**Background**

Fire brigades at fuel depots, gas plants and chemical works put out some fires with dry powder. The powder truck has to stay back, and today a crew carries the hose line forward into heat, gas and the risk of a blast. A small builder of special vehicles wants to offer these brigades a radio-controlled tracked robot with a powder monitor, made to order at about 50 a year. The robot carries no powder. The truck feeds it through hoses that it drags behind it.

**Goals**

- Take powder in nitrogen from two DN65 hoses with push-in (Machino) couplings. Either hose must also work alone.
- Aim 80° to each side, and from 15° below level to 75° above it.
- Drive at 1 m/s or more, and drag the hoses with a steady pull of 1.5 kN on level ground.
- Give the operator a camera view from at least 1.5 m above the floor, and a gas reading.
- Run for 2.5 hours on one charge, with a quarter of that time spent driving at full pull.
- Stop from a button on the robot, and then stay where it stands.

**Constraints**

- Working pressure 14 bar; the pipework must hold 16 bar.
- Recoil of the jet up to 1,400 N, in any direction of aim.
- Ready to travel, with the barrel forward and level: at most 2,000 mm long, 950 mm wide and 1,500 mm high.
- Mass at most 450 kg.
- At least 100 mm free under the hull.
- Used outdoors in rain, hose spray and drifting powder. Electrics protected to IP65.
- Brigades do their own upkeep. Wearing parts of the running gear must come off with hand tools.

**Design reasoning**

**What pulls and what pushes**

Two forces shape this machine: the hoses pull it back and the jet pushes it. I plan for 435 kg, which is 4.3 kN of weight. The jet leaves at the height of the tilt axis, 876 mm. Fired level and sideways, it tips the robot with 1,400 N × 0.876 m = 1,226 N m. With the barrel 20° below level the recoil also lifts, and the sum is 1,443 N m. The hull is 610 mm wide, so the outer edge of the tread lies 454 mm from the centre line and the weight resists with 1,937 N m, a margin of 1.34 on level ground. A hull 110 mm narrower would leave only 1.20. On a side slope the controller narrows the pan.

Fired straight ahead, the same 1,226 N m moves the ground reaction 0.29 m aft. Six pairs of wheels a side stand on the floor over 800 mm, and the last two get springs of 75 N/mm against 25 for the others.

Wheels fixed to the hull would be simpler, but on a stone one wheel could carry half the robot, 2,130 N. I use swing arms with bought coil-over dampers, which let a wheel rise 31 mm and drop 9. At full bump the hardest damper pushes with 710 N + 75 N/mm × 26.6 mm = 2.7 kN. On a bare 22 mm post, 90 mm out from the hull, that gives 233 MPa at the root. On each side a 6 mm plate therefore ties the outer ends of the arm and damper posts together.

**Drive**

Each side has a 1.5 kW, 48 V motor on a 23.5:1 right-angle gearbox, giving 103 N m at 127 rpm. The band's cords run at a radius of 90 mm on the sprocket, so the speed is 1.2 m/s and the two tracks pull 2 × 103 / 0.09 = 2,290 N. If rolling takes a tenth of the weight, 1.9 kN is left for the hoses.

At the peak torque of 250 N m the taut run pulls 2.8 kN more than the slack one. With 500 N of tension in the band, the sprocket is loaded with 3.8 kN. I keep this off the gearbox: the shaft runs in two 6208 bearings of its own, 40 mm apart, and floats in the gearbox's hollow output. The outer bearing sees 3.8 × 89 / 40 = 8.5 kN, under half its static rating. Spring-applied brakes hold the robot when the power goes.

The idler slides on a spring of 890 N. Its 18 mm rod also stops the block from tipping about its single slide bush, so it is of 42CrMo4.

**A jet that turns neither axis**

The obvious monitor has a pan swivel, an elbow, a tilt swivel and a second elbow. Its barrel would stand 76 + 120 + 76 = 272 mm beside the pan axis, and recoil would twist the pan drive with 381 N m. I spend one more bend: the pipe goes out to the right, returns through 180° and comes back to the centre line. The jet's line then meets both axes. If it strays by 40 mm, that costs 56 N m.

Both axes share one swivel. A 48-tooth bronze wheel and a single-start worm turn 7 N m at the motor into about 7 × 48 × 0.3 = 100 N m, less some 12 for the seals. The speed is 72 / 48 = 1.5 rpm, or 9° a second. The worm's lead angle of 4.8° should hold without a brake. At 16 bar the pressure pushes the 70 mm spigot out with 6.2 kN, so it runs in two angular-contact bearings set back to back by a nut.

An encoder fault could swing the jet round onto the crew, so both axes have fixed stops 1° outside their range. Two ears on the bend's flange meet a stop cast on the housing: pan turns in the wide gap between them, tilt in the narrow one. The lower tilt stop acts at 21° below level; at 22° the barrel would lie on the obstacle sensor. Stalled at its peak of 13 N m, the motor turns with 13 × 48 × 0.3 = 187 N m, or 2.6 kN at the stop's radius of 71 mm. That gives about 135 MPa at the root of the narrower ear and 65 MPa in the casting.

From the hoses to the barrel, the pipes and bends are of 304 stainless. Hoop stress in the 76 × 4 pipe at 16 bar is only 1.6 × 68 / 8 = 14 MPa, so the wall is there for wear and welding. The fork's mitred seams carry more, which is still to be worked out. Where the feed meets the riser, the powder faces a 9 mm wall, and below the inlet lies a pocket 36 mm deep. Each inlet coupling has a non-return flap, so one hose can work alone.

**High view, low travel**

A fixed mast with its lens at 1.5 m would end at 1,555 mm with the dome above it, over the travel limit. Two telescopic masts rise 400 mm instead, one with the camera and one with the gas detector. A Tr16x4 screw at 300 rpm lifts at 20 mm/s. The moving part with the camera weighs under 60 N, against a rated 400 N. The screw is driven by a worm-geared motor, and a key inside the mast stops the tube from turning, so the sliding surface stays smooth for its seal.

**A shut hull, made in fifties**

At 50 a year I want no press tools. The hull is laser-cut and bent steel, 4 mm thick and welded. Aluminium would be lighter, but it softens early in a fire and loses strength at the welds of 34 posts; the mass limit allows steel. A plate of 570 × 210 × 20 mm, 19 kg, is welded inside the nose as ballast against the recoil. The deck closes on a 3 mm foam gasket, which spacers at 23 screws hold at 2 mm.

Arms and idler blocks are milled from 6061 plate. Shafts, posts and most mast parts are turned. The swivel housings are investment-cast in A356 with cored bores, then machined at the seats. The pipe bends are sand-cast round a core with 6 mm walls. Tyres are moulded and bonded to their wheels. Tracks, dampers, bearings, motors, couplings and cameras are bought.

The battery, 48 V and 80 Ah, sits low between two bulkheads with the electronics tray above it. The cables to the isolator and the charging socket follow the left rail, and the panel's signal wires follow the centre rail. The tilt cable hangs in a slack loop, and the mast cables are coiled. The stop button breaks the contactor's coil circuit, so the traction motors lose their supply and the brakes close.

**Building and mending it**

The welded hull takes the gearmotors from above and the shaft cartridges from outside. Then come the arms, side plates, tracks, sprockets and outer wheels. To fit a track, the idler is set back 24 mm. Battery, tray and looms follow. The deck is built up separately with pipework, monitor and masts, plugged in, and lowered last. Outer wheels, tracks and sprockets come off from outside with spanners and keys.

**Check against the brief**

- Two hoses or one: met, by the flaps.
- Aim: met on level ground, 90° to each side and from 20° below level to 90° above. At the worst, 90° of pan and 20° below level, the recoil tips the robot with 1,443 N m against 4,267 × 0.454 = 1,937.
- Speed: met, 1.2 m/s. Pull: met by calculation, 1.9 kN; on wet steel the grip may end first.
- View: met, lens at 1,652 mm with the mast up. The gas detector rises with the second mast.
- Running time: a quarter of the time at about 3.5 kW, plus about 360 W for everything else, makes 3.1 kWh of the battery's 3.84. To be tested, above all in the cold.
- Stop and hold: the button cuts the drives and closes the brakes. How firmly the brakes hold against recoil, and the worms under vibration, is to be tested.
- 14 and 16 bar: to be tested on the finished pipework and monitor of every robot.
- Recoil: sideways, the robot doesn't tip on level ground, but it slides where friction is below 1,400 / 4,267 = 0.33, or 1,316 / 3,788 = 0.35 with the barrel 20° below level. That stays open until the tread's grip on wet and powdered ground is measured; where it is less, the robot must be lashed by its tow eyes before it fires. Straight ahead and 20° below level, the recoil tips it about its last wheels with 1,502 N m. From the masses and places of the parts I put the centre of mass about 450 mm ahead of them without ballast; 415 kg would then resist with 1,832 N m, a margin of only 1.22. The plate in the nose, 1,131 mm ahead of them, brings the centre to (415 × 450 + 19 × 1,131) / 434 = 480 mm and the resistance to 4,267 × 0.48 = 2,048 N m, a margin of 1.36. Weighing must confirm that, and side slopes are to be tested. Hoses still taut from the drive would add up to 1,500 N × 0.575 m = 863 N m, more than the 546 N m that this margin covers, so the robot must fire only with its hoses slack. Nothing in the model senses that yet: a hose-pull sensor that warns the operator before the truck feeds powder must be added before release. The strength of the deck and crossbeam under the monitor's foot, which take up to 1,316 N × 0.389 m + 479 N × 0.152 m = 585 N m with the barrel 20° below level, isn't shown and must be calculated too.
- Size: met, 1,797 mm long to the hose couplings, 940 wide and 1,307 high.
- Mass: about 435 kg as estimated, 19 kg of it ballast, which leaves 15 kg; to be weighed.
- Clearance: met, 111 mm under the tow eyes, which hang just below the floor.
- IP65: to be tested.
- Gas and heat: open. No motor, switch or battery in the model is explosion-protected. The buyer must say whether the robot is to enter flammable gas, and how much heat it must stand; the answer isn't in yet.
- Hand tools: met for tracks, sprockets, outer wheels and, once the track is off, all rollers. The inner wheels need the side plate off. Bearings and bushes are pressed in, so a brigade without a press changes them with the part that holds them.

I accept some weak spots. The battery comes out only after the deck, with the monitor and masts on it, has been hoisted off. The hull has no fan; I estimate a rise of 15 to 20 K over one charge, still to be tested. Powder will wear the bends, and they are welded in. Worn thin they could burst, so their outer walls must be gauged by ultrasound and the bends replaced at 3 mm, half the new wall. There 16 bar gives 1.6 × 70 / 6 = 19 MPa. Recoil loads the far end of the return bend with 1,400 N × 0.272 m = 381 N m, which gives about 90 MPa if the curve triples the stress of a straight pipe; cast 304 yields near 200.

design.py (build123d, millimetres) builds the pieces and their assembly, and ends with product, the parts list, where each made piece names the folder of its shop programs. Its other words: bodies: what moves as one, the first standing still; joins: how the copies of a body hold; joints: a tree, each at 0 in the pose drawn; stops: copies that meet at the end of a range; loops: pins that close a linkage; couples: gears, screws, belts and cables; rolls: how it runs on the floor; springs: their two ends; order: each copy with the way it comes from, and how far; show: about six seconds of the product at work; along: threaded on before the wire is fixed; yearly: how many are made in a year; spec: the ratings, loads, sizes and flows of such a product; drives: what moves each axis; tools: tool points with their payload; harnesses: wires and cables with their ends, holds and runs, cut to length. Part 1 of 5:

FILE: design.py
"""Tracked firefighting robot with a dry-powder monitor and two lifting sensor masts. The nose is at -x."""

import functools
import math
from typing import NamedTuple

from build123d import *
from build123d.topology import SkipClean


class Bore(NamedTuple):
    """A drilled hole; with a pitch, a tapped one. depth is the length at full diameter."""

    at: tuple
    along: tuple
    d: float
    depth: float
    pitch: float = 0
    through: bool = False


COARSE = {3: 0.5, 4: 0.7, 5: 0.8, 6: 1, 8: 1.25, 10: 1.5, 12: 1.75, 16: 2}
CLEAR = {3: 3.4, 4: 4.5, 5: 5.5, 6: 6.6, 8: 9, 10: 11, 12: 13.5, 16: 18}
UP, DOWN, AFT, FORE, RIGHT, LEFT = (0, 0, 1), (0, 0, -1), (1, 0, 0), (-1, 0, 0), (0, 1, 0), (0, -1, 0)
SIDES = (-1, 1)


def polar(r, angle):
    return r * math.cos(math.radians(angle)), r * math.sin(math.radians(angle))


def circle_of(r, count, first=0):
    return [polar(r, first + k * 360 / count) for k in range(count)]


def grid(x, y):
    return [(a * x, b * y) for a in SIDES for b in SIDES]


def drilled(points, z, along, d, depth, through=True):
    return [Bore((x, y, z), along, d, depth, 0, through) for x, y in points]


def tapped(points, z, along, d, depth, through=False, pitch=None):
    return [Bore((x, y, z), along, d, depth, pitch or COARSE[d], through) for x, y in points]


def radial(r, z, angles, d, depth, pitch=0, through=True):
    return [Bore((*polar(r, a), z), (*polar(-1, a), 0), d, depth, pitch, through) for a in angles]


# Turned pieces are tables of steps along z: (diameter, from, to), or (diameter, from, to, end diameter) for a cone.
# Their threads are (male, diameter, pitch, from, to).

# ---- Hull
HULL_T, HULL_HALF, BEND_R = 4, 305, 4
NOSE_X, TAIL_X, FLOOR_Z, RIM_Z = -595, 743, 115, 481
NOSE_CUT, TAIL_CUT, BELLY_SEAM_X = 135, 83, 600
SLOPE_Z, SLOPE_ANGLE = 382, 52
SLOPE_TOP_X = TAIL_X - (RIM_Z - SLOPE_Z) / math.tan(math.radians(SLOPE_ANGLE))
INSIDE_HALF = HULL_HALF - HULL_T
BELLY_LINE = [(NOSE_X, RIM_Z), (NOSE_X, FLOOR_Z + NOSE_CUT), (NOSE_X + NOSE_CUT, FLOOR_Z), (BELLY_SEAM_X, FLOOR_Z)]
TAIL_LINE = [(BELLY_SEAM_X, FLOOR_Z), (TAIL_X - TAIL_CUT, FLOOR_Z), (TAIL_X, FLOOR_Z + TAIL_CUT), (TAIL_X, SLOPE_Z), (SLOPE_TOP_X, RIM_Z)]
RIM_T, RIM_W, RIM_FRONT, RIM_BACK = 8, 24, NOSE_X + HULL_T, 662.4
DECK_SCREWS = [(RIM_FRONT + RIM_W / 2 + k * (RIM_BACK - RIM_FRONT - RIM_W) / 8, s * (INSIDE_HALF - RIM_W / 2)) for s in SIDES for k in range(9)]
DECK_SCREWS += [(x, s * 100) for x in (RIM_FRONT + RIM_W / 2,) for s in (-0.8, 0.8)] + [(RIM_BACK - RIM_W / 2, y) for y in (-130, 0, 130)]
RIM_HOLES = tapped(DECK_SCREWS, RIM_T, DOWN, 6, RIM_T, True)
BULKHEAD_X, BULKHEAD_H, BULKHEAD_LIP = (-400, 70), 233, 40
BULKHEAD_TOP = FLOOR_Z + HULL_T + BULKHEAD_H
MOUNT_IN, MOUNT_Y, MOUNT_H = 27, 185, 15
BULKHEAD_HOLES = tapped([(MOUNT_IN, s * MOUNT_Y) for s in SIDES], BULKHEAD_H, DOWN, 4, HULL_T, True)
CABLE_RAIL_X, CABLE_RAIL_Y, CABLE_RAIL_W = 85, (-226, 0), 16
CABLE_RAIL_L = TAIL_X - HULL_T - CABLE_RAIL_X
BALLAST, BALLAST_Z = (20, 570, 210), 258  # upright on the inside of the nose
TOW_EYE, TOW_BASE, TOW_T, TOW_Y, TOW_UP = (15, 14), 51, 10, 225, 22  # the eye's radius and hole, for a 1 t shackle; under nose and tail

# ---- Battery
BATTERY, BATTERY_X = (400, 330, 205), sum(BULKHEAD_X) / 2
RAIL, RAIL_X, STRAP_SCREW_Y = (40, 430, 12), (BATTERY_X - 100, BATTERY_X + 100), 192
RAIL_HOLES = tapped([(0, s * STRAP_SCREW_Y) for s in SIDES], RAIL[2], DOWN, 8, RAIL[2], True)
RAIL_TOP, SHEET_T, BATTERY_LIP = FLOOR_Z + HULL_T + RAIL[2], 2, 40
STRAP_PAD, PAD_GAP = (RAIL[0], 300, 6), 4

# ---- Running gear
TRACK_Y, TRACK_W, BAND_T, TREAD_H, LINKS = 395, 150, 14, 11, 50
TREAD_L, WINDOW, HORN = 30, (28, 22), (24, 14, 16)
WHEEL_D, TYRE_T, WHEEL_IN, WHEEL_OUT, WHEEL_PITCH = 130, 8, 30, 60, 160
WHEEL_Z = WHEEL_D / 2 + BAND_T + TREAD_H
WHEELS = [(-402, 128, 8)] + [(-250 + k * WHEEL_PITCH, WHEEL_Z, 0) for k in range(6)]  # x, z, lean of the arm and its damper
STIFF_WHEELS = 2  # the last ones take hose drag, recoil and the track's pull on harder springs
IDLER, SPROCKET = (-603, 310), (642, 240)
ROLLERS, ROLLER_D = [(-264, 335), (56, 322), (461, 304)], 68
TEETH, SPROCKET_ROOT, SPROCKET_TIP, SPROCKET_T = 9, 83, 100, 15  # the teeth stand right through the band
PIVOT, LUG, EYE = (-66, 47), (0, 46), (-52, 163)  # from the wheel's axle
ARM_RANGE = (-8, 24)
ARM_W, HUB_R, BOSS_R, LUG_R, LUG_T, BUSH_D, PIN_D = 38, 27, 16, 11, 12, 20, 16
LUG_BUSH, SHOULDER_SCREW = (8, 10, LUG_T), (20, 11)  # ISO 7379: lengths of shoulder and thread
CLEVIS_IN = LUG_T / 2 + 0.2
CLEVIS_OUT = SHOULDER_SCREW[0] - CLEVIS_IN
WHEEL_BEARING, SMALL_BEARING, SCREW_BEARING = (20, 42, 12), (15, 32, 9), (12, 28, 8)  # 6004; 6002 and 7002 AC; 6001
DRIVE_BEARING, SWIVEL_BEARING = (40, 80, 18), (75, 95, 10)  # 6208; 71815 AC
HUB_BORE, HUB_SEAT, ROLLER_SEAT = 36, WHEEL_BEARING[1] - 0.03, SMALL_BEARING[1] - 0.08  # press fits
JOURNAL, PLATE_T = 42.4, 6
PLATE_Y = TRACK_Y + JOURNAL / 2
POST_L = PLATE_Y - HULL_HALF
POST = [(15.7, -HULL_T, 0), (22, 0, POST_L - JOURNAL), (PIN_D - 0.06, POST_L - JOURNAL, POST_L)]
POST_HOLES = tapped([(0, 0)], POST_L, DOWN, 8, 18)
AXLE_SHOULDER, AXLE_END, WHEEL_FACE = ARM_W / 2 - 0.5, 55, 56  # the hub bolts clamp wheels, inner rings and spacer as one stack
AXLE = [(15.96, -AXLE_END, -AXLE_SHOULDER), (20, -AXLE_SHOULDER, AXLE_SHOULDER), (15.96, AXLE_SHOULDER, AXLE_END)]
AXLE_HOLES = tapped([(0, 0)], AXLE_END, DOWN, 10, 22) + tapped([(0, 0)], -AXLE_END, UP, 10, 22)
RIM_D = WHEEL_D - 2 * TYRE_T
WHEEL_BLANK = [(27, ARM_W / 2, WHEEL_IN), (RIM_D, WHEEL_IN, WHEEL_OUT)]
DISH_R, DISH_FLOOR, DISH_FILLET = (15, 50), 38, 4
ROLLER_W, ROLLER_GAP = 30, 3
ROLLER_POST_L = TRACK_Y - JOURNAL / 2 - PLATE_T - 2 * ROLLER_GAP - ROLLER_W - HULL_HALF  # for the rollers inboard of the horns
ROLLER_POST = [POST[0], (POST[1][0], 0, ROLLER_POST_L)]
ROLLER_POST_HOLES = tapped([(0, 0)], ROLLER_POST_L, DOWN, 8, 20)
PLATE_EAR, PLATE_DIP, PLATE_LOW, PLATE_WINDOW = 12, 14, 168, (96, 44)  # between the rollers the plate's edge lies 32 under the horns

# ---- Track tensioner; x from the idler's axle. Its spring holds 500 N in the track and takes up 35 of slack
TENSION_Z, IDLER_TAIL, IDLER_HALF = 8, (132, 32), JOURNAL / 2 - 0.2
TAKE_UP, RECOIL, SET_BACK = 20, 3, 24  # forward on the spring; back to the stop in reverse; back to fit the track
SLIDE_X, SLIDE_PLAY = 92, 0.4
SLIDE_BUSH = [(16, 0, PLATE_T + SLIDE_PLAY), (30, PLATE_T + SLIDE_PLAY, 10)]
ROD_D, ROD_PITCH, ROD_IN, ROD_BUSH = 18, 1.5, 20, (18.1, 20, 20)  # the rod also keeps the block from tipping about its slide bush
ROD_L, ROD_THREADS = 190, [(True, ROD_D, ROD_PITCH, 0, 70)]
IDLER_HOLES = tapped([(SLIDE_X, TENSION_Z)], IDLER_HALF, DOWN, 10, 2 * IDLER_HALF, True)
ROD_HOLE = [Bore((IDLER_TAIL[0], TENSION_Z, 0), FORE, ROD_D, ROD_IN + 3, ROD_PITCH)]
SPRING_WIRE, SPRING_D, SPRING_COILS, SPRING_FREE, SPRING_FITTED = 5, 35, 9, 114, 80  # 26 N/mm, 890 N fitted
SEAT_X, SEAT_T, TENSION_NUT_H = 176, 5, 6
SPRING_SEAT = [(38, 0, SEAT_T), (24, SEAT_T, SEAT_T + SPRING_FITTED - RECOIL)]
TENSION_LUG, TENSION_SCREWS = (24, 50), [(0, s * 16) for s in SIDES]
TENSION_X = SEAT_X + SEAT_T + SPRING_FITTED + TENSION_LUG[0] / 2
LUG_HOLES = tapped(TENSION_SCREWS, JOURNAL / 2, DOWN, 8, 18)
LUG_BORE = [Bore((TENSION_LUG[0] / 2, 0, 0), FORE, ROD_BUSH[1], TENSION_LUG[0], 0, True)]
SPANNER_WINDOW, SPANNER_AT = (48, 40), (SEAT_X - 14, -4)

# ---- Final drive, along its axis from the hull's outer face
DRIVE_BOLTS, SPROCKET_BOLTS = circle_of(63, 6), circle_of(44, 6)
DRIVE_SEATS, DRIVE_SEAL_Z, DRIVE_FLANGE = (-8, 32), 55, 12
HOUSING_OUT = [(89.9, -9, 0), (160, 0, DRIVE_FLANGE), (100, DRIVE_FLANGE, 64)]
HOUSING_IN = [(79.97, -9, 10), (72, 10, 32), (79.97, 32, 64)]
FACE_GROOVE = (73.5, 4, 2.3)  # radius, width, depth, for an O-ring 144x3 outside the screws
SPROCKET_Z = TRACK_Y - HULL_HALF - SPROCKET_T / 2
HUB_END = 108
GEARBOX_BACK = -132
SHAFT = [(34.95, GEARBOX_BACK + 1, -15), (48, -15, -8), (40, -8, 49), (34.95, 49, HUB_END - 1)]  # its two bearings locate it, and it floats in the hollow shaft of the gearbox
SHAFT_KEYS, KEY_W, KEY_H, KEY_SEAT = (-72, 79), 10, 8, 12.5  # DIN 6885 for a 35 shaft
KEY_L, KEY_TOP = 50, 20.8
SHAFT_HOLES = tapped([(0, 0)], HUB_END - 1, DOWN, 12, 28)
HUB_OUT = [(50, 50, 52), (55, 52, 67), (112, 67, SPROCKET_Z), (59.7, SPROCKET_Z, HUB_END)]
HUB_HOLES = tapped(SPROCKET_BOLTS, SPROCKET_Z, DOWN, 10, SPROCKET_Z - 67, True)
END_WASHER_T = 6

# ---- Deck and cover
GASKET_T, GASKET_GAP, SPACER_D, DECK_T = 3, 2, 10, 4  # the gaskets are closed-cell EPDM foam, and each screw clamps a spacer in them
DECK_UNDER = RIM_Z + GASKET_GAP
DECK_Z = DECK_UNDER + DECK_T
DECK_X, DECK_HALF = (-605, 663), 307
MONITOR_X, FOOT_D, FOOT_T, FOOT_BOLTS = -28, 185, 20, circle_of(145 / 2, 4, 45)  # DN65 PN16 flange
BEAM = (170, 540, 35)
TIE_PLATE_Y, TIE_PLATE_W, TIE_PITCH, TIE_SPAN = 145, 136, 22, 136
TIE_MOUNTS, TIE_MOUNT = [(270, 30), (200, 167), (200, 200), (480, 205), (450, -20), (340, 205)], (28, 28, 5)
COVER_X, RIDGE_X, COVER_HALF, RIDGE_HALF, SKIRT_H, COVER_H = (-255, 305), -110, 195, 85, 43, 143
COVER_LIP, COVER_SCREW_Y = 28, 150
HOOD_PLUG, HOOD_PLUG_D = (22, 38), 16
COVER_SCREWS = [(x, s * COVER_SCREW_Y) for x in (COVER_X[0] + 17, COVER_X[1] - 17) for s in SIDES]
LAMPS, LAMP_D, LAMP_H, LAMP_W = [(-542, s * 150) for s in SIDES], 86, 49, 92
LAMP_SCREWS = [(0, s * 30) for s in SIDES]
FRONT_CAMERA, FRONT_H, FRONT_BODY, RANGER = (-552, 0), 83, (90, 84, 90), (88, 62, 60)
FRONT_SCREWS, RANGER_SCREWS = grid(10, 25), [(0, s * 36) for s in SIDES]
BEACON, ANTENNA = (570, 170), (494, -139)
GLANDS = {"left lamp": (-472, -150), "right lamp": (-472, 150), "front camera": (-470, -16), "ranger": (-470, 16), "pan": (-275, 50), "tilt": (-275, 105)}
BREATHER = (150, -110)  # sheltered by the cover

# ---- Switch panel, in the plane of the tail's slope
PANEL, PANEL_DOWN, PANEL_OPENING = (240, 112, 3), 60, (204, 80)
PANEL_SCREWS = [(x, s * 48) for x in (-111, -37, 37, 111) for s in SIDES]
CONTROLS = {"Stop button": (0, -22), "Isolator": (-74, -17), "Charge socket": (74, -20), "Reset button": (-58, 22), "Key switch": (-20, 22), "Battery gauge": (34, 22)}
CONTROL_D, COLLAR_T = 22, 1
SLOPE = Plane((SLOPE_TOP_X, 0, RIM_Z), RIGHT, (math.sin(math.radians(SLOPE_ANGLE)), 0, math.cos(math.radians(SLOPE_ANGLE)))).location * Pos(0, -PANEL_DOWN)
TAIL_HOLES = [Bore(tuple((SLOPE * Pos(p)).position), tuple(-Plane(SLOPE).z_dir), 4, HULL_T, COARSE[4], True) for p in PANEL_SCREWS]

# ---- Pipework: DN65
PIPE_D, PIPE_WALL, ELBOW_WALL, ELBOW_R = 76, 4, 6, 76
PIPE_BORE, WATERWAY = PIPE_D - 2 * PIPE_WALL, PIPE_D - 2 * ELBOW_WALL
FEED_Z, FORK_X, FORK_ANGLE, BRANCH_L = 575, 535, 28, 148
G_D, G_PITCH, G_L = 75.18, 2.309, 22  # G2 1/2 pipe thread
BRANCH = [(PIPE_D, -4, BRANCH_L - G_L - 5), (G_D, BRANCH_L - G_L - 5, BRANCH_L)]
BRANCH_THREADS = [(True, G_D, G_PITCH, BRANCH_L - G_L, BRANCH_L)]
COUPLING_OUT = [(84, 0, 30), (80, 30, 66), (69, 66, 112), (77, 112, 122), (77, 122, 130, 71)]  # male half of a DN65 push-in (Machino) hose coupling
RELEASE_RING = [(84, COUPLING_OUT[2][1], 71), (77, 71, 98)]  # pushed toward the hose, it lifts the hose's claws off the catch
RELEASE = COUPLING_OUT[2][2] - RELEASE_RING[-1][2]
FLAP_SEAT, FLAP_BORE, FLAP_D, FLAP_T, FLAP_HINGE, FLAP_OPEN = 58, 52, 57, 3, (31.5, 0, 55), 66  # non-return flap
COUPLING_IN = [(G_D, 0, G_L), (G_D - G_PITCH, G_L, 27), (70, 27, FLAP_SEAT), (FLAP_BORE, FLAP_SEAT, 64), (FLAP_BORE, 64, 80, 60), (60, 80, 130)]
SUPPORT_X, SUPPORT_T, SUPPORT_D, SUPPORT_W, SUPPORT_SCREW_Y = 475, 30, 96, 56, 17
SUPPORT_HOLES = [Bore((s * SUPPORT_SCREW_Y, DECK_Z - FEED_Z, 0), RIGHT, 8, 19, COARSE[8]) for s in SIDES]
PAN_Z, RISER_D, RISER_BORE, LOCK_RING_D, LOCK_RING_T = 696, 88, 70, 96, 12
RISER_Z = DECK_Z + FOOT_T
RISER_TOP = PAN_Z - RISER_Z - 11
RISER = [(RISER_D, 0, RISER_TOP - 35), (77, RISER_TOP - 35, RISER_TOP - 31), (80, RISER_TOP - 31, RISER_TOP - 2), (77, RISER_TOP - 2, RISER_TOP)]
RISER_THREADS = [(True, 80, 2, *RISER[2][1:])]
LOCK_RING_THREADS = [(False, 80, 2, 0, LOCK_RING_T)]
PORT_D = 64
STUB = 14
NIPPLE = [(PIPE_D, -STUB, -4), (88, -4, 0), (77, 0, 3), (80, 3, 12), (77, 12, 14)]
NIPPLE_THREADS = [(True, 80, 2, 3, 12)]
OUTLET_STRAIGHT, ELEVATION = 20, 30
TILT_LIMITS, PAN_LIMITS = (-21, 91), (-91, 91)  # the fixed stops, 1 degree outside the controller's range; at 22 below level the barrel would lie on the obstacle sensor
COLLAR_OUT = [(94, 0, 62), (94, 62, 116, 56), (56, 116, 136, 52)]
COLLAR_IN = [(80, 0, 12.5), (78, 12.5, 16), (WATERWAY, 16, 116, 40), (46.2, 116, 136)]
COLLAR_THREADS = [(False, 80, 2, 0, 12.5)]
BARREL_D, BARREL_WALL, BARREL_Z, BARREL_L = 46, 3, 116, 570
NOZZLE_OUT = [(39.7, -12, 0), (47, 0, 30), (47, 30, 42, 41)]
NOZZLE_IN = [(36, -12, 20, 32), (32, 20, 42)]
BOSS_PORT_D, BOSS_H, SEPARATOR_H, GAUGE_AT = 13, 16, 22, polar(ELBOW_R, 105)  # from the return bend's centre
GAUGE_THREAD = (14, 1.5)  # M14x1.5 gauge stem

# ---- Swivel, shared by pan and tilt
# Two 71815 AC stand back to back, their load centres 77 apart: the outer rings bear on shoulders between them, and a nut on the spigot sets the preload
SWIVEL_D, SWIVEL_FOOT, SWIVEL_L, CAP_TOP, SPIGOT_TOP, SPIGOT_END, INLET_STUB = 120, -2, 77, 92, 90, 104, 16
LOOP_STRAIGHT = INLET_STUB + SPIGOT_END  # the jet's line meets both axes, so recoil loads neither worm
SWIVEL_SEATS, SWIVEL_SEAT_D, NOSE_D = (24, 61), SWIVEL_BEARING[1] - 0.03, 70
SWIVEL_IN = [(95.2, SWIVEL_FOOT, 23), (95.2, 23, SWIVEL_SEATS[0], SWIVEL_SEAT_D), (SWIVEL_SEAT_D, SWIVEL_SEATS[0], 34), (88, 34, 37), (104, 37, 62), (108, 62, 65.5), (110, 65.5, SWIVEL_L)]
SWIVEL_THREADS = [(False, 110, 2, *SWIVEL_IN[-1][1:])]
WEEP_HOLES = radial(SWIVEL_D / 2, 12.5, (10, 270, 320), 6, 13)  # what passes the pressure seal blows out here, ahead of the sealed bearing
INLET_SCREWS = [polar(54, 90 + s * angle) for s in SIDES for angle in (55, 105, 155)]  # they fit one way only, and the driver passes the return bend
FOOT_HOLES = tapped(INLET_SCREWS, SWIVEL_FOOT, UP, 6, 17)
POWDER_WIPER, CAP_WIPER, WIPER_Z, SEAL_Z, DUST_Z = (NOSE_D, 78, 5), (105, 113, 5), -4, 6, 84.5
SEAL_BORE = [(70.4, -7, WIPER_Z), (POWDER_WIPER[1], WIPER_Z, 1), (70.4, 1, SEAL_Z - 2), (75, SEAL_Z - 2, SEAL_Z + 2), (70.4, SEAL_Z + 2, 10)]
INLET_PILOT, INLET_FACES, PAN_INLET_END = (95.1, SWIVEL_FOOT, 10), (-14, -12), -28
PAN_INLET_OUT = [(LOCK_RING_D, PAN_INLET_END, INLET_FACES[0]), (SWIVEL_D, INLET_FACES[0], SWIVEL_FOOT), INLET_PILOT]
PAN_INLET_IN = [(80, PAN_INLET_END, -12.5), (78, -12.5, -9), (WATERWAY, -9, -7), *SEAL_BORE]
PAN_INLET_THREADS = [(False, 80, 2, *PAN_INLET_IN[0][1:])]
PAN_LOCK = radial(LOCK_RING_D / 2, -21, [270], 6, 8.5, COARSE[6])
TILT_INLET_OUT = [(PIPE_D, -INLET_STUB, INLET_FACES[1]), (SWIVEL_D, INLET_FACES[1], SWIVEL_FOOT), INLET_PILOT]
TILT_INLET_IN = [(WATERWAY, -INLET_STUB, -7), *SEAL_BORE]
INLET_HOLES = [drilled(INLET_SCREWS, z, UP, CLEAR[6], SWIVEL_FOOT - z) for z in INLET_FACES]
CAP_OUT = [(103.9, 58, 66.5), (110, 66.5, 74), (107, 74, SWIVEL_L), (SWIVEL_D, SWIVEL_L, CAP_TOP)]
CAP_IN = [(88, 58, SWIVEL_SEATS[1]), (SWIVEL_SEAT_D, SWIVEL_SEATS[1], 71), (SWIVEL_SEAT_D, 71, 72, 95.3), (95.3, 72, 78.5), (101.6, 78.5, 83), (105.4, 83, DUST_Z), (CAP_WIPER[1], DUST_Z, 89.5), (105.4, 89.5, CAP_TOP)]
CAP_THREADS = [(True, 110, 2, *CAP_OUT[1][1:])]
CAP_HOLES = radial(SWIVEL_D / 2, 81, (0, 270), 4, 3, through=False)
SPIGOT = [(NOSE_D, -6, 15), (74, 15, 22), (71.6, 22, 25), (SWIVEL_BEARING[0], 25, 71), (81, 71, 84), (CAP_WIPER[0], 84, SPIGOT_TOP)]
SPIGOT_IN = [(WATERWAY, -6, 86), (70, 86, 88.5), (76, 88.5, SPIGOT_TOP)]
SPIGOT_THREADS = [(True, 74, 1.5, *SPIGOT[1][1:])]
SPIGOT_SCREWS = circle_of(46, 8, 22.5)
SPIGOT_HOLES = drilled(SPIGOT_SCREWS, SPIGOT[-1][1], UP, CLEAR[5], SPIGOT_TOP - SPIGOT[-1][1])
BEARING_NUT = [(90, 15, 23), (81, 23, SWIVEL_SEATS[0])]
NUT_THREADS, NUT_HOLES = [(False, 74, 1.5, 15, SWIVEL_SEATS[0])], drilled(circle_of(41, 2, 90), 15, UP, 4, 4, False)
BEND_FLANGE = [(69.9, 86.5, SPIGOT_TOP), (104, SPIGOT_TOP, 92.6), (SWIVEL_D, 92.6, 96), (SWIVEL_D, 96, 100, 112), (PIPE_D, 100, SPIGOT_END)]
BEND_FLANGE_HOLES = tapped(SPIGOT_SCREWS, SPIGOT_TOP, UP, 5, BEND_FLANGE[-1][1] - SPIGOT_TOP, True)
# The housing's stop stands over the worm. Pan turns in the wide gap between the flange's two ears; for tilt the flange is turned by 180 degrees, and the narrow gap serves
STOP_X, STOP_TOP, STOP_HALF, STOP_EAR_R = (62, 84), 99, 8, (52, 80)
STOP_EARS = [(-PAN_LIMITS[0], 180 - ELEVATION + TILT_LIMITS[0]), (TILT_LIMITS[1] - ELEVATION - 180, -PAN_LIMITS[1])]
MODULE, WHEEL_TEETH, WORM_D, WORM_X, WORM_Z, GEAR_W, BACKLASH = 2, 48, 24, 60.2, 47, 16, 0.15
LEAD_ANGLE = math.degrees(math.asin(MODULE / WORM_D))
WORM_LEAD = math.pi * MODULE / math.cos(math.radians(LEAD_ANGLE))
GEAR_D = WHEEL_TEETH * WORM_LEAD / math.pi
GEAR_OUT = [(81, 34.5, 35.5), (86, 35.5, WORM_Z - GEAR_W / 2), (GEAR_D + 3 * MODULE, WORM_Z - GEAR_W / 2, WORM_Z + GEAR_W / 2), (86, WORM_Z + GEAR_W / 2, 60), (81, 60, SWIVEL_SEATS[1])]
SMALL_KEY, SMALL_KEY_Z, SMALL_KEY_SEAT, SMALL_KEY_TOP = (5, 5, 25), 47.8, 34.5, 39.7
BARREL_HALF, BARREL_SIDE, TUNNEL_D, WORM_HALF = 58, 52, 29, 18
WORM_ROOT, WORM_TIP = WORM_D - 2.5 * MODULE, WORM_D + 2 * MODULE
WORM_SHIM = (22, 31.9, 0.5)
WORM_SPAN = BARREL_HALF - WORM_SHIM[2]
WORM_SHOULDER, WORM_SEAT = WORM_SPAN - SMALL_BEARING[2], SMALL_BEARING[1] - 0.02
WORM_SEAT_DEPTH = 11  # the outer rings stay off the floor, so that the shims set the preload
WORM_END, WORM_SLOT = 72, (5, 8)
WORM = [(15, -WORM_SPAN, -WORM_SHOULDER), (18.5, -WORM_SHOULDER, -WORM_HALF), (WORM_TIP, -WORM_HALF, WORM_HALF), (18.5, WORM_HALF, WORM_SHOULDER), (15, WORM_SHOULDER, WORM_END)]
WORM_GAP = WORM_LEAD / 2 - 2.5 * MODULE * math.tan(math.radians(20))
WORM_SCREWS = grid(19, 19)
BARREL_HOLES = [Bore((WORM_X + x, s * BARREL_HALF, WORM_Z + z), (0, -s, 0), 5, 12, COARSE[5]) for s in SIDES for x, z in WORM_SCREWS]
GREASE_HOLE = radial(WORM_X + BARREL_SIDE / 2, WORM_Z, [0], 6, 12, COARSE[6])
WORM_CAP_T = 6
CASE, CASE_R, CASE_WALL, CASE_DROP, CASE_L = 78, 18, 3, 4, 152  # motor cover
MOUNT_T, MOUNT_STEP, MOUNT_CHAMFER, LID_T, LID_STEP = 24, 12, 6, 4, 12
MOTOR_SCREWS = [(x, y - CASE_DROP) for x, y in grid(28, 17)]
MOUNT_TAPS = tapped(MOTOR_SCREWS, MOUNT_T, DOWN, 4, 10)
MOUNT_SINK = 14
MOUNT_SIDE_HOLES = [Bore((x * (CASE / 2 - CASE_WALL - 0.2), y * (CASE / 2 - CASE_WALL - 0.2) - CASE_DROP, MOUNT_T - MOUNT_STEP / 2), (-x, -y, 0), 4, 8, COARSE[4]) for x, y in ((1, 0), (-1, 0), (0, -1))]
LID_SCREWS, LID_SEAM, LID_SEAM_DEPTH = (0, 90, 180, 270), -8, 1
LID_HOLES = radial(CASE / 2 - CASE_WALL - 0.2, -LID_STEP / 2, LID_SCREWS, 4, 8, COARSE[4], False)
CASE_SOCKETS = ((180, 66), (0, 116))  # angle and place along the pan and the tilt cover
MONITOR_MOTOR = (56, 92)

# ---- Masts; z from the underside of the deck
MAST_X, MAST_Y, STROKE = 385, 122, 400
MAST_FOOT_OUT, MAST_FOOT_BORE = [(104, -43, -10), (130, -10, 0), (90, 0, 87), (87.7, 87, 137)], 82
MAST_BOLTS, PLATE_BOLTS, HEAD_BOLTS = circle_of(57, 4, 45), circle_of(46.5, 4, 45), circle_of(53, 4, 45)
PIN_ANGLES = (60, 180, 300)
LOWER_Z, LOWER_TUBE, UPPER_Z, UPPER_TUBE = 87, (100, 7, 377), -28, (80, 5.5, 601)  # tubes: diameter, wall, length; the upper one is cold-drawn to h10
LOWER_PIN, GUIDE_PINS, GUIDE_ANGLES = 25, (-84, -40), (0, 120, 240)
MAST_FOOT_HOLES = tapped(MAST_BOLTS, 0, DOWN, 6, 10, True) + tapped(PLATE_BOLTS, -43, UP, 5, 13) + radial(43.85, LOWER_Z + LOWER_PIN, PIN_ANGLES, 6.1, 3)
LOWER_HOLES = radial(50, LOWER_PIN, PIN_ANGLES, 6, 6.2, COARSE[6]) + [hole for z in GUIDE_PINS for hole in radial(50, LOWER_TUBE[2] + z, GUIDE_ANGLES, 6, 6.2, COARSE[6])]
GUIDE_Z, FLANGE_Z = LOWER_Z + LOWER_TUBE[2], UPPER_Z + UPPER_TUBE[2]
MAST_WIPER, MAST_WIPER_Z = (80, 88, 5), 3
GUIDE_STEPS = [-92, *[z + s * 3.1 for z in GUIDE_PINS for s in SIDES], -13]
GUIDE_OUT = [((87.7, 83)[k % 2], *GUIDE_STEPS[k:k + 2]) for k in range(5)] + [(85, -13, -10), (87.7, -10, 0), (100, 0, 10)]  # the screws stand in its grooves as pins, below its seal, and don't squeeze it
GUIDE_IN = [(80.4, -92, MAST_WIPER_Z), (MAST_WIPER[1], MAST_WIPER_Z, 8), (80.4, 8, 10)]
LOWER_IN = [(88, 0, 52), (LOWER_TUBE[0] - 2 * LOWER_TUBE[1], 52, LOWER_TUBE[2] - 94), (88, LOWER_TUBE[2] - 94, LOWER_TUBE[2])]
UPPER_IN = [(UPPER_TUBE[0] - 2 * UPPER_TUBE[1], 0, UPPER_TUBE[2] - 32), (70, UPPER_TUBE[2] - 32, UPPER_TUBE[2])]  # bored for the head flange
LIFT_PLATE_Z, COIL_R, LIFT_SCREWS = -53, 28, [(0, s * 26) for s in SIDES]
LIFT_PLATE_OUT, LIFT_PLATE_IN = [(104, 0, 10), (81.9, 10, 13), (31.9, 13, 25)], [(24, 0, 17), (27.98, 17, 25)]
LIFT_PLATE_HOLES = drilled(PLATE_BOLTS, 0, UP, CLEAR[5], 10) + tapped(LIFT_SCREWS, 0, UP, 4, 13, True) + tapped([(COIL_R, 0)], 0, UP, 12, 13, True, 1.5)
GUARD_TUBE, PUSH_D, PUSH_L, LEAD, LEAD_SCREW_L, LIFT_MOTOR_H = (40, 4, 500), 30, 542, 4, 470, 36
PUSH_IN = [(24, 0, 19), (22.5, 19, 24), (22, 24, PUSH_L - 24), (22.5, PUSH_L - 24, PUSH_L - 19), (24, PUSH_L - 19, PUSH_L)]
PUSH_THREADS = [(False, 24, 1.5, 0, 19), (False, 24, 1.5, PUSH_L - 19, PUSH_L)]
PLUG_H = 6
PLUG = [(24, -17, -3), (21, -3, 0), (PUSH_D, 0, PLUG_H)]
PLUG_THREADS, PLUG_HOLES = [(True, 24, 1.5, -17, -3)], tapped([(0, 0)], PLUG_H, DOWN, 8, 17 + PLUG_H, True)
FLANGE_T, FLANGE_SPIGOT, FEED_R = 14, 30, 26
PUSH_Z = FLANGE_Z - FLANGE_SPIGOT - PLUG_H - PUSH_L
MAST_KEY, MAST_KEY_Z, MAST_KEY_SEAT = (8, 7, 28), 438, 12.6  # inside, so that the upper tube is smooth for its seal
KEYWAY_Z = MAST_KEY_Z - STROKE / 2 - PUSH_Z
KEY_WINDOW_Z = MAST_KEY_Z - LIFT_PLATE_Z - LIFT_PLATE_OUT[-1][1]
FLANGE_OUT = [(69.7, -FLANGE_SPIGOT, -26), (67, -26, -23), (69.7, -23, 0), (122, 0, FLANGE_T)]
FLANGE_GROOVE = (46, 4, 2.3)  # for an O-ring 89x3
FLANGE_HOLES = drilled(HEAD_BOLTS, FLANGE_T, DOWN, CLEAR[5], FLANGE_T) + drilled([(FEED_R, 0)], FLANGE_T, DOWN, 10.5, FLANGE_T + FLANGE_SPIGOT)
FLANGE_HOLES += drilled([(0, 0)], FLANGE_T, DOWN, CLEAR[8], FLANGE_T + FLANGE_SPIGOT)
FLANGE_HOLES += tapped([(FEED_R, 0)], -FLANGE_SPIGOT, UP, 12, 11, pitch=1) + radial(34.85, -FLANGE_SPIGOT / 2, PIN_ANGLES, 5, 10, COARSE[5], False)
UPPER_HOLES = radial(40, UPPER_TUBE[2] - FLANGE_SPIGOT / 2, PIN_ANGLES, CLEAR[5], 5.2)

# ---- Mast heads; z from the top of the head flange
BASE_OUT, BASE_IN = [(132, 0, 20), (116, 20, 75)], [(84, 0, 33)]
BASE_HOLES, BASE_SCREWS = drilled(HEAD_BOLTS, 0, UP, 5, 13), circle_of(62, 6, 20)
DOME_Z, DOME_R, LENS_Z = 75.5, 55, 182
DRUM_R, DRUM_W, SLOT_Z, LENS_D, LENS_OUT = 47, 44, 118, 38, 50
CAMERA_LIMIT, CAMERA_TILT = 170, (-25, 90)
NECK_OUT = [(122, 0, 10), (62, 10, 60), (94, 60, 66), (85, 66, 69), (88, 69, 80)]
NECK_IN = [(72, 0, 5), (52, 5, 56), (32, 56, 80)]
NECK_HOLES = tapped(HEAD_BOLTS, 0, UP, 5, 10, True)
NECK_THREADS = [(True, 88, 2, 69, 80), (False, 32, 1.5, 56, 80)]
CAN_Z, CAN_H = 66, 109
CAN_OUT, CAN_IN = [(94, 0, CAN_H), (85, CAN_H, 112), (88, 112, 123)], [(88, 0, 15), (86, 15, 19), (78, 19, 123)]
CAN_THREADS = [(False, 88, 2, 0, 15), (True, 88, 2, 112, 123)]
CAN_HOLES = radial(47, CAN_H - 7, range(0, 360, 30), 5, 8.2) + radial(47, 17, (90, 180), 3, 4.1)
RAIN_CAP_OUT, RAIN_CAP_IN = [(118, 0, 42)], [(88, 0, 15), (86, 15, 36)]
RAIN_CAP_THREADS = [(False, 88, 2, 0, 15)]

# ---- Electronics tray
TRAY_X, TRAY_HALF, TRAY_T = (-475, 115), 205, 3
TRAY_Z = BULKHEAD_TOP + MOUNT_H + TRAY_T
MOUNTS = [(x + way * MOUNT_IN, s * MOUNT_Y) for x, way in zip(BULKHEAD_X, SIDES) for s in SIDES]
BOARD, BOARD_AT, STANDOFF_H = (200, 130, 1.6), (-270, 110), 12
BOARD_SCREWS = [(x, s * 59) for x in (-94, -31, 31, 94) for s in SIDES] + [(s * 94, 0) for s in SIDES]
POWER_HEADER, HEADER_PEGS = (-84.5, -45), [(s * 6.17, -3.18) for s in SIDES]  # Molex Mega-Fit
UNITS = {  # size, then the places; each has an ear with a screw at both ends
    "Traction driver": ((130, 84, 40), [(-30, -150), (-30, -54)]),
    "Main fuse": ((80, 32, 22), [(-290, -172)]),
    "Contactor": ((56, 60, 40), [(-185, -140)]),
    "Distribution block": ((110, 56, 24), [(-280, -56)]),
    "Converter": ((70, 70, 28), [(-420, -110)]),
    "Control radio": ((90, 56, 24), [(-10, 172)]),
    "Video transmitter": ((90, 56, 24), [(-10, 104)]),
}
EAR, EAR_T = 7, 3
UNIT_SCREWS = [(x + s * (size[0] / 2 + EAR), y - s * (size[1] / 2 - EAR)) for size, spots in UNITS.values() for x, y in spots for s in SIDES]
TRAY_HOLES = drilled(UNIT_SCREWS, TRAY_T, DOWN, 5.4, TRAY_T) + drilled([(BOARD_AT[0] + x, BOARD_AT[1] + y) for x, y in BOARD_SCREWS], TRAY_T, DOWN, 4.2, TRAY_T)
CABLE_D, COIL_D = 6, 4.8
TRAY_TIES, BATTERY_TIE = [(x, 32) for x in (-110, -15, 80)], (-450, -178)
TRIM_GRIP, TRIM_WALL, TRIM_L = 5, 1.5, 385  # battery and motor leads bear on the tray's front and rear edge


# ======================================================================== sketches and features
ON_BASE = (Align.CENTER, Align.CENTER, Align.MIN)
HANGING = (Align.CENTER, Align.CENTER, Align.MAX)


def rounded(corners):
    """A polygon of corners (x, y) or (x, y, radius)."""
    points, runs = [Vector(c[0], c[1]) for c in corners], []
    for k, corner in enumerate(corners):
        p = points[k]
        if len(corner) == 2:
            runs.append((p,))
            continue
        a, b = (points[k - 1] - p).normalized(), (points[(k + 1) % len(points)] - p).normalized()
        half, r = math.acos(a.dot(b)) / 2, corner[2]
        runs.append((p + a * (r / math.tan(half)), p + (a + b).normalized() * (r / math.sin(half) - r), p + b * (r / math.tan(half))))
    edges = []
    for run, following in zip(runs, runs[1:] + runs[:1]):
        edges += [Edge.make_three_point_arc(*run)] if len(run) == 3 else []
        edges.append(Edge.make_line(run[-1], following[0]))
    face = Face(Wire(edges))
    return face if face.normal_at().Z > 0 else -face


def folded(line, t, r):
    """The edge of a bent sheet: it lies to the left of the line, with bends of inside radius r."""
    points = [Vector(p) for p in line]
    ways = [(b - a).normalized() for a, b in zip(points, points[1:])]
    lefts = [Vector(-w.Y, w.X) for w in ways]
    near, far = [line[0]], [tuple(points[0] + lefts[0] * t)[:2]]
    for p, a, b in zip(points[1:-1], lefts, lefts[1:]):
        q, inward = p + (a + b) * (t / (1 + a.dot(b))), a.cross(b).Z > 0
        near.append((p.X, p.Y, r + t * inward))
        far.append((q.X, q.Y, r + t * (not inward)))
    return rounded(near + [line[-1], tuple(points[-1] + lefts[-1] * t)[:2]] + far[::-1])


def wrapped(circles, more=0):
    """The outline of a band drawn tight round circles (x, y, r), listed anticlockwise."""
    spot = lambda c, angle: Vector(c[0], c[1]) + Vector(polar(c[2] + more, angle))
    pairs = list(zip(circles, circles[1:] + circles[:1]))
    normals = [math.degrees(math.atan2(b[1] - a[1], b[0] - a[0]) - math.acos((a[2] - b[2]) / math.dist(a[:2], b[:2]))) for a, b in pairs]
    edges = []
    for k, (a, b) in enumerate(pairs):
        start, end = normals[k - 1], normals[k]
        edges += [Edge.make_three_point_arc(spot(a, start), spot(a, start + (end - start) % 360 / 2), spot(a, end)), Edge.make_line(spot(a, end), spot(b, end))]
    return Face(Wire(edges))


def flank(steps, sign, edge, walls):
    """One side of a turned section, with a chamfer on each corner that looks toward an end."""
    points = []
    for step in steps:
        points += [p for p in ((step[0] / 2, step[1]), ((step[3] if len(step) > 3 else step[0]) / 2, step[2])) if p not in points]
    ends = [(points[0][0] - sign * walls[0], points[0][1]), *points, (points[-1][0] - sign * walls[1], points[-1][1])]
    out = []
    for k, (before, (r, z), after) in enumerate(zip(ends, points, ends[2:])):
        c = min(edge, 0.35 * math.dist(before, (r, z)), 0.35 * math.dist(after, (r, z)))
        if c > 0.2 and before[1] == z and after[0] == r and all(sign * (r - p[0]) > 0 for p in points[:k]):
            out += [(r - sign * c, z), (r, z + c)]
        elif c > 0.2 and after[1] == z and before[0] == r and all(sign * (r - p[0]) > 0 for p in points[k + 1:]):
            out += [(r, z - c), (r - sign * c, z)]
        else:
            out.append((r, z))
    return out


def turned(outside, inside=0, edge=0.6):
    """The half section of a turned piece. inside: its steps, or one bore right through."""
    low, high = outside[0][1], outside[-1][2]
    if not inside:
        return Plane.XZ * rounded([(0, low), *flank(outside, 1, edge, (9, 9)), (0, high)])
    inside = inside if isinstance(inside, list) else [(inside, low, high)]
    last = lambda steps: steps[-1][3] if len(steps[-1]) > 3 else steps[-1][0]
    walls = (outside[0][0] - inside[0][0]) / 2, (last(outside) - last(inside)) / 2
    floor = [(0, high), (0, inside[-1][2])] if inside[-1][2] < high else []
    return Plane.XZ * rounded(flank(outside, 1, edge, walls) + floor + flank(inside, -1, edge, (walls[0], 0 if floor else walls[1]))[::-1])


def face_groove(groove, z):
    """The half section of an O-ring's groove in a face, from z upward."""
    r, wide, deep = groove
    return turned([(2 * r + wide, z, z + deep)], 2 * r - wide, 0)


def bore(holes):
    """Cuts drilled and tapped holes from the piece in hand; blind ones end in the drill's point."""
    tools = []
    for h in holes:
        core, deep = (h.d - h.pitch) / 2, h.depth + 3 * h.pitch
        end = [(0, h.depth)] if h.through else [(core, h.depth), (core, deep)] * bool(h.pitch) + [(0, deep + 0.6 * core)]
        tools.append(Plane(h.at, z_dir=h.along) * Solid.revolve(Plane.XZ * rounded([(0, 0), (h.d / 2, 0), (h.d / 2, h.depth), *end]), 360, Axis.Z))
    if tools:
        add(tools, mode=Mode.SUBTRACT)


def turned_piece(outside, inside=0, holes=(), edge=0.6):
    with BuildPart() as piece:
        revolve(turned(outside, inside, edge), Axis.Z)
        bore(holes)
    return piece.part


def tube_piece(d, wall, length):
    with BuildPart() as piece:
        with BuildSketch():
            Circle(d / 2)
            Circle(d / 2 - wall, mode=Mode.SUBTRACT)
        extrude(amount=length)
    return piece.part


def bent_pipe(angle, straight=0, outside=PIPE_D, inside=WATERWAY):
    """It starts at the origin along +z and bends toward +x."""
    with BuildPart() as piece:
        with BuildSketch() as mouth:
            Circle(outside / 2)
            if inside:
                Circle(inside / 2, mode=Mode.SUBTRACT)
        revolve(axis=Axis((ELBOW_R, 0, 0), RIGHT), revolution_arc=angle)
        if straight:
            extrude(mouth.sketch.rotate(Axis((ELBOW_R, 0, 0), RIGHT), angle), straight)
    return piece.part


def at_wheel(wheel, point):
    """Where a point of a wheel's station lies on the side of the hull."""
    x, z, lean = wheel
    spot = Vector(point).rotate(Axis.Z, lean)
    return x + spot.X, z + spot.Y

POSTS = [at_wheel(wheel, point) for wheel in WHEELS for point in (PIVOT, EYE)]


# ======================================================================== hull
def make_hull_side():
    with BuildPart() as side:
        with BuildSketch():
            add(rounded([BELLY_LINE[0], *[(*p, BEND_R + HULL_T) for p in BELLY_LINE[1:-1] + TAIL_LINE[1:-1]], TAIL_LINE[-1]]))
            with Locations(POSTS + ROLLERS):
                Circle(PIN_D / 2, mode=Mode.SUBTRACT)
            with Locations(SPROCKET):
                Circle(90.3 / 2, mode=Mode.SUBTRACT)
                with Locations(DRIVE_BOLTS):
                    Circle(CLEAR[10] / 2, mode=Mode.SUBTRACT)
        extrude(amount=HULL_T / 2, both=True)
    return side.part


def make_belly():
    with BuildPart() as belly:
        extrude(Plane.XZ * folded(BELLY_LINE, HULL_T, BEND_R), INSIDE_HALF, both=True)
    return belly.part


def make_tail():
    with BuildPart() as tail:
        extrude(Plane.XZ * folded(TAIL_LINE, HULL_T, BEND_R), INSIDE_HALF, both=True)
        with BuildSketch(Plane(SLOPE)):
            RectangleRounded(*PANEL_OPENING, 6)
        extrude(amount=-HULL_T, mode=Mode.SUBTRACT)
        bore(TAIL_HOLES)
    return tail.part


def rim_outline():
    with BuildSketch(mode=Mode.PRIVATE) as frame:
        with Locations(((RIM_FRONT + RIM_BACK) / 2, 0)):
            Rectangle(RIM_BACK - RIM_FRONT, 2 * INSIDE_HALF)
            RectangleRounded(RIM_BACK - RIM_FRONT - 2 * RIM_W, 2 * (INSIDE_HALF - RIM_W), 12, mode=Mode.SUBTRACT)
    return frame.sketch


def make_rim():
    frame = rim_outline()
    with BuildPart() as rim:
        extrude(frame, RIM_T)
        bore(RIM_HOLES)
    return rim.part


def make_deck_gasket():
    frame = rim_outline()
    with BuildPart() as gasket:
        extrude(frame, GASKET_T)
        with Locations(DECK_SCREWS):
            Hole(SPACER_D / 2)
    return gasket.part


def make_bulkhead():
    with BuildPart() as bulkhead:
        extrude(Plane.XZ * folded([(BULKHEAD_LIP, BULKHEAD_H), (0, BULKHEAD_H), (0, 0)], HULL_T, BEND_R), INSIDE_HALF, both=True)
        with BuildSketch(Plane.YZ):
            with Locations((0, 112)), GridLocations(150, 0, 3, 1):
                RectangleRounded(110, 130, 25)
        extrude(amount=HULL_T, mode=Mode.SUBTRACT)
        bore(BULKHEAD_HOLES)
    return bulkhead.part


def make_cable_rail():
    with BuildPart() as rail:
        with BuildSketch(Plane.YZ):
            Rectangle(CABLE_RAIL_W, HULL_T)
        extrude(amount=CABLE_RAIL_L)
    return rail.part


def make_battery_rail():
    with BuildPart() as rail:
        Box(*RAIL, align=ON_BASE)
        bore(RAIL_HOLES)
    return rail.part


def make_battery_tray():
    x, y = BATTERY[0] / 2 + 3, BATTERY[1] / 2 + 3
    with BuildPart() as tray:
        extrude(Plane.XZ * folded([(-x, BATTERY_LIP), (-x, 0), (x, 0), (x, BATTERY_LIP)], SHEET_T, SHEET_T), y - 12, both=True)
        extrude(Plane.YZ * folded([(-y, BATTERY_LIP), (-y, 0), (y, 0), (y, BATTERY_LIP)], SHEET_T, SHEET_T), x - 12, both=True)
    return tray.part


def make_battery_strap():
    leg, top, foot = BATTERY[1] / 2 + 3.5, SHEET_T + BATTERY[2] + PAD_GAP, STRAP_SCREW_Y + 15
    with BuildPart() as strap:
        extrude(Plane.YZ * folded([(-foot, 0), (-leg, 0), (-leg, top), (leg, top), (leg, 0), (foot, 0)], SHEET_T, SHEET_T), RAIL[0] / 2, both=True)
        with Locations([(0, s * STRAP_SCREW_Y) for s in SIDES]):
            Hole(CLEAR[8] / 2)
    return strap.part


def make_post():
    return turned_piece(POST, holes=POST_HOLES)


def make_roller_post():
    return turned_piece(ROLLER_POST, holes=ROLLER_POST_HOLES)


def make_tow_eye():
    """For towing, lifting and lashing."""
    r, hole = TOW_EYE
    with BuildPart() as eye:
        with BuildSketch():
            add(rounded([(-TOW_BASE / 2, 0), (TOW_BASE / 2, 0), (0, TOW_BASE - 5, r)]))
            with Locations((0, r)):
                Circle(hole / 2, mode=Mode.SUBTRACT)
        extrude(amount=TOW_T / 2, both=True)
    return eye.part


def make_ballast():
    """It keeps the nose down when the jet fires ahead."""
    with BuildPart() as ballast:
        Box(*BALLAST, align=(Align.MIN, Align.CENTER, Align.MIN))
    return ballast.part


# ======================================================================== running gear
def make_side_plate():
    pivots, eyes = POSTS[::2], POSTS[1::2]
    ears = [p for x, z in pivots[1:] for p in ((x - 40, PLATE_LOW, 20), (x - 12, z - 17, 14), (x + 12, z - 17, 14), (x + 40, PLATE_LOW, 20))]
    front, lug, line = IDLER[0] + 54, IDLER[0] + TENSION_X, IDLER[1] + TENSION_Z
    nose = [(lug - 14, line + 26, 10), (lug - 30, line + 19, 10), (front, line + 19, 10), (front, 250, 30)]
    nose += [(pivots[0][0] - 10, pivots[0][1] - 17, 14), (pivots[0][0] + 12, pivots[0][1] - 17, 14), (pivots[0][0] + 40, 190, 20)]
    top = [(eyes[-1][0] + 24, 200, 20), (eyes[-1][0] + 24, ROLLERS[-1][1] - PLATE_DIP, 12)]
    top += [p for x, z in ROLLERS[::-1] for p in ((x + 36, z - PLATE_DIP, 20), (x + 8, z + PLATE_EAR, 12), (x - 8, z + PLATE_EAR, 12), (x - 36, z - PLATE_DIP, 20))][:-2]
    with BuildPart() as plate:
        with BuildSketch():
            add(rounded(nose + ears[:-1] + top))
            with Locations(POSTS + ROLLERS):
                Circle(CLEAR[8] / 2, mode=Mode.SUBTRACT)
            with Locations([(x - 14, 212) for x, _, _ in WHEELS[1:-1]]):
                RectangleRounded(*PLATE_WINDOW, 16, mode=Mode.SUBTRACT)
            with Locations(IDLER):
                with Locations((SLIDE_X + (SET_BACK - TAKE_UP) / 2, TENSION_Z)):
                    SlotOverall(TAKE_UP + SET_BACK + SLIDE_BUSH[0][0], SLIDE_BUSH[0][0] + SLIDE_PLAY, mode=Mode.SUBTRACT)
                with Locations(SPANNER_AT):
                    RectangleRounded(*SPANNER_WINDOW, 8, mode=Mode.SUBTRACT)
                with Locations((TENSION_X, TENSION_Z)), Locations(TENSION_SCREWS):
                    Circle(CLEAR[8] / 2, mode=Mode.SUBTRACT)
        extrude(amount=PLATE_T / 2, both=True)
    return plate.part


def bearing_seats():
    """The room for two wheel bearings, back to back on a shoulder, with their lead-ins."""
    d, w, half = HUB_SEAT, WHEEL_BEARING[2], ARM_W / 2
    return turned([(d + 1, -half, 0.5 - half, d), (d, 0.5 - half, w - half), (HUB_BORE, w - half, half - w), (d, half - w, half - 0.5), (d, half - 0.5, half, d + 1)], edge=0)


def arm_outline(lug=False):
    with BuildSketch(mode=Mode.PRIVATE) as outline:
        add(wrapped([(0, 0, HUB_R), (*PIVOT, BOSS_R)]))
        if lug:
            add(wrapped([(0, 0, HUB_R), (*LUG, LUG_R)]))
            fillet(outline.vertices().sort_by_distance((-LUG_R - 4, LUG[1] - LUG_R, 0))[0], 9)
    return outline.face()


def make_arm():
    lever, with_lug = arm_outline(), arm_outline(lug=True)
    with BuildPart() as arm:
        extrude(lever, ARM_W / 2, both=True)
        extrude(with_lug, LUG_T / 2, both=True)
        revolve(bearing_seats(), Axis.Z, mode=Mode.SUBTRACT)
        with Locations(PIVOT):
            Hole(BUSH_D / 2)
        with Locations(LUG):
            Hole(LUG_BUSH[1] / 2)
    return arm.part


def idler_outline():
    length, high = IDLER_TAIL
    return wrapped([(0, 0, HUB_R), *[(length - 4, TENSION_Z + s * (high / 2 - 4), 4) for s in SIDES]])


def make_idler_block():
    """It slides on a bush in the side plate's slot and on its rod in the tension lug."""
    with BuildPart() as block:
        extrude(idler_outline(), IDLER_HALF, both=True)
        with Locations([(0, 0, s * (ARM_W / 2 + 2)) for s in SIDES]):
            Box(2 * HUB_R + 6, 2 * HUB_R + 6, 4, mode=Mode.SUBTRACT)
        revolve(bearing_seats(), Axis.Z, mode=Mode.SUBTRACT)
        bore(IDLER_HOLES + ROD_HOLE)
    return block.part


def make_tension_lug():
    with BuildPart() as lug:
        with BuildSketch():
            RectangleRounded(*TENSION_LUG, 3)
        extrude(amount=JOURNAL / 2, both=True)
        bore(LUG_HOLES + LUG_BORE)
    return lug.part


def make_slide_bush():
    return turned_piece(SLIDE_BUSH, 10.2, edge=0.4)


def make_tension_rod():
    return turned_piece([(ROD_D, 0, ROD_L)], edge=1)


def make_spring_seat():
    """Its sleeve guides the spring, and meets the lug when the track pulls the idler back."""
    return turned_piece(SPRING_SEAT, ROD_D + 0.5)


def make_tension_spring():
    return tube_piece(SPRING_D, SPRING_WIRE, SPRING_FITTED)


def make_axle():
    return turned_piece(AXLE, holes=AXLE_HOLES)


def make_wheel_spacer():
    half = ARM_W / 2 - WHEEL_BEARING[2]
    return turned_piece([(27, -half, half)], WHEEL_BEARING[0] + 0.2)


def make_wheel():
    hub, rim = DISH_R
    with BuildPart() as wheel:
        revolve(turned(WHEEL_BLANK, PIN_D), Axis.Z)
        dish = [(0, WHEEL_FACE), (hub, WHEEL_FACE), (hub, DISH_FLOOR, DISH_FILLET), (rim, DISH_FLOOR, DISH_FILLET), (rim, WHEEL_OUT), (0, WHEEL_OUT)]
        revolve(Plane.XZ * rounded(dish), Axis.Z, mode=Mode.SUBTRACT)
    return wheel.part


def make_tyre():
    with BuildPart() as tyre:
        revolve(Plane.XZ * rounded([(RIM_D / 2 + 0.05, 0), (WHEEL_D / 2, 0, 3), (WHEEL_D / 2, WHEEL_OUT - WHEEL_IN, 3), (RIM_D / 2 + 0.05, WHEEL_OUT - WHEEL_IN)]), Axis.Z)
    return tyre.part


def make_roller():
    d, w = ROLLER_SEAT, SMALL_BEARING[2]
    return turned_piece([(ROLLER_D, 0, ROLLER_W)], [(d, 0, w), (27, w, ROLLER_W - w), (d, ROLLER_W - w, ROLLER_W)], edge=1)


def make_roller_sleeve():
    return turned_piece([(20, 0, ROLLER_GAP), (SMALL_BEARING[0], ROLLER_GAP, ROLLER_GAP + ROLLER_W + 0.1)], 8.4, edge=0.4)


def make_drive_housing():
    with BuildPart() as housing:
        revolve(turned(HOUSING_OUT, HOUSING_IN, 0.8), Axis.Z)
        revolve(face_groove(FACE_GROOVE, 0), Axis.Z, mode=Mode.SUBTRACT)
        with Locations(DRIVE_BOLTS):
            Hole(CLEAR[10] / 2)
    return housing.part


def make_drive_shaft():
    with BuildPart() as shaft:
        revolve(turned(SHAFT, edge=0.8), Axis.Z)
        with BuildSketch(Plane.YZ.offset(KEY_SEAT)):
            with Locations([(0, z) for z in SHAFT_KEYS]):
                SlotOverall(KEY_L, KEY_W, rotation=90)
        extrude(amount=KEY_H, mode=Mode.SUBTRACT)
        bore(SHAFT_HOLES)
    return shaft.part


def make_bearing_spacer():
    return turned_piece([(50, DRIVE_SEATS[0] + DRIVE_BEARING[2], DRIVE_SEATS[1])], 40.2)
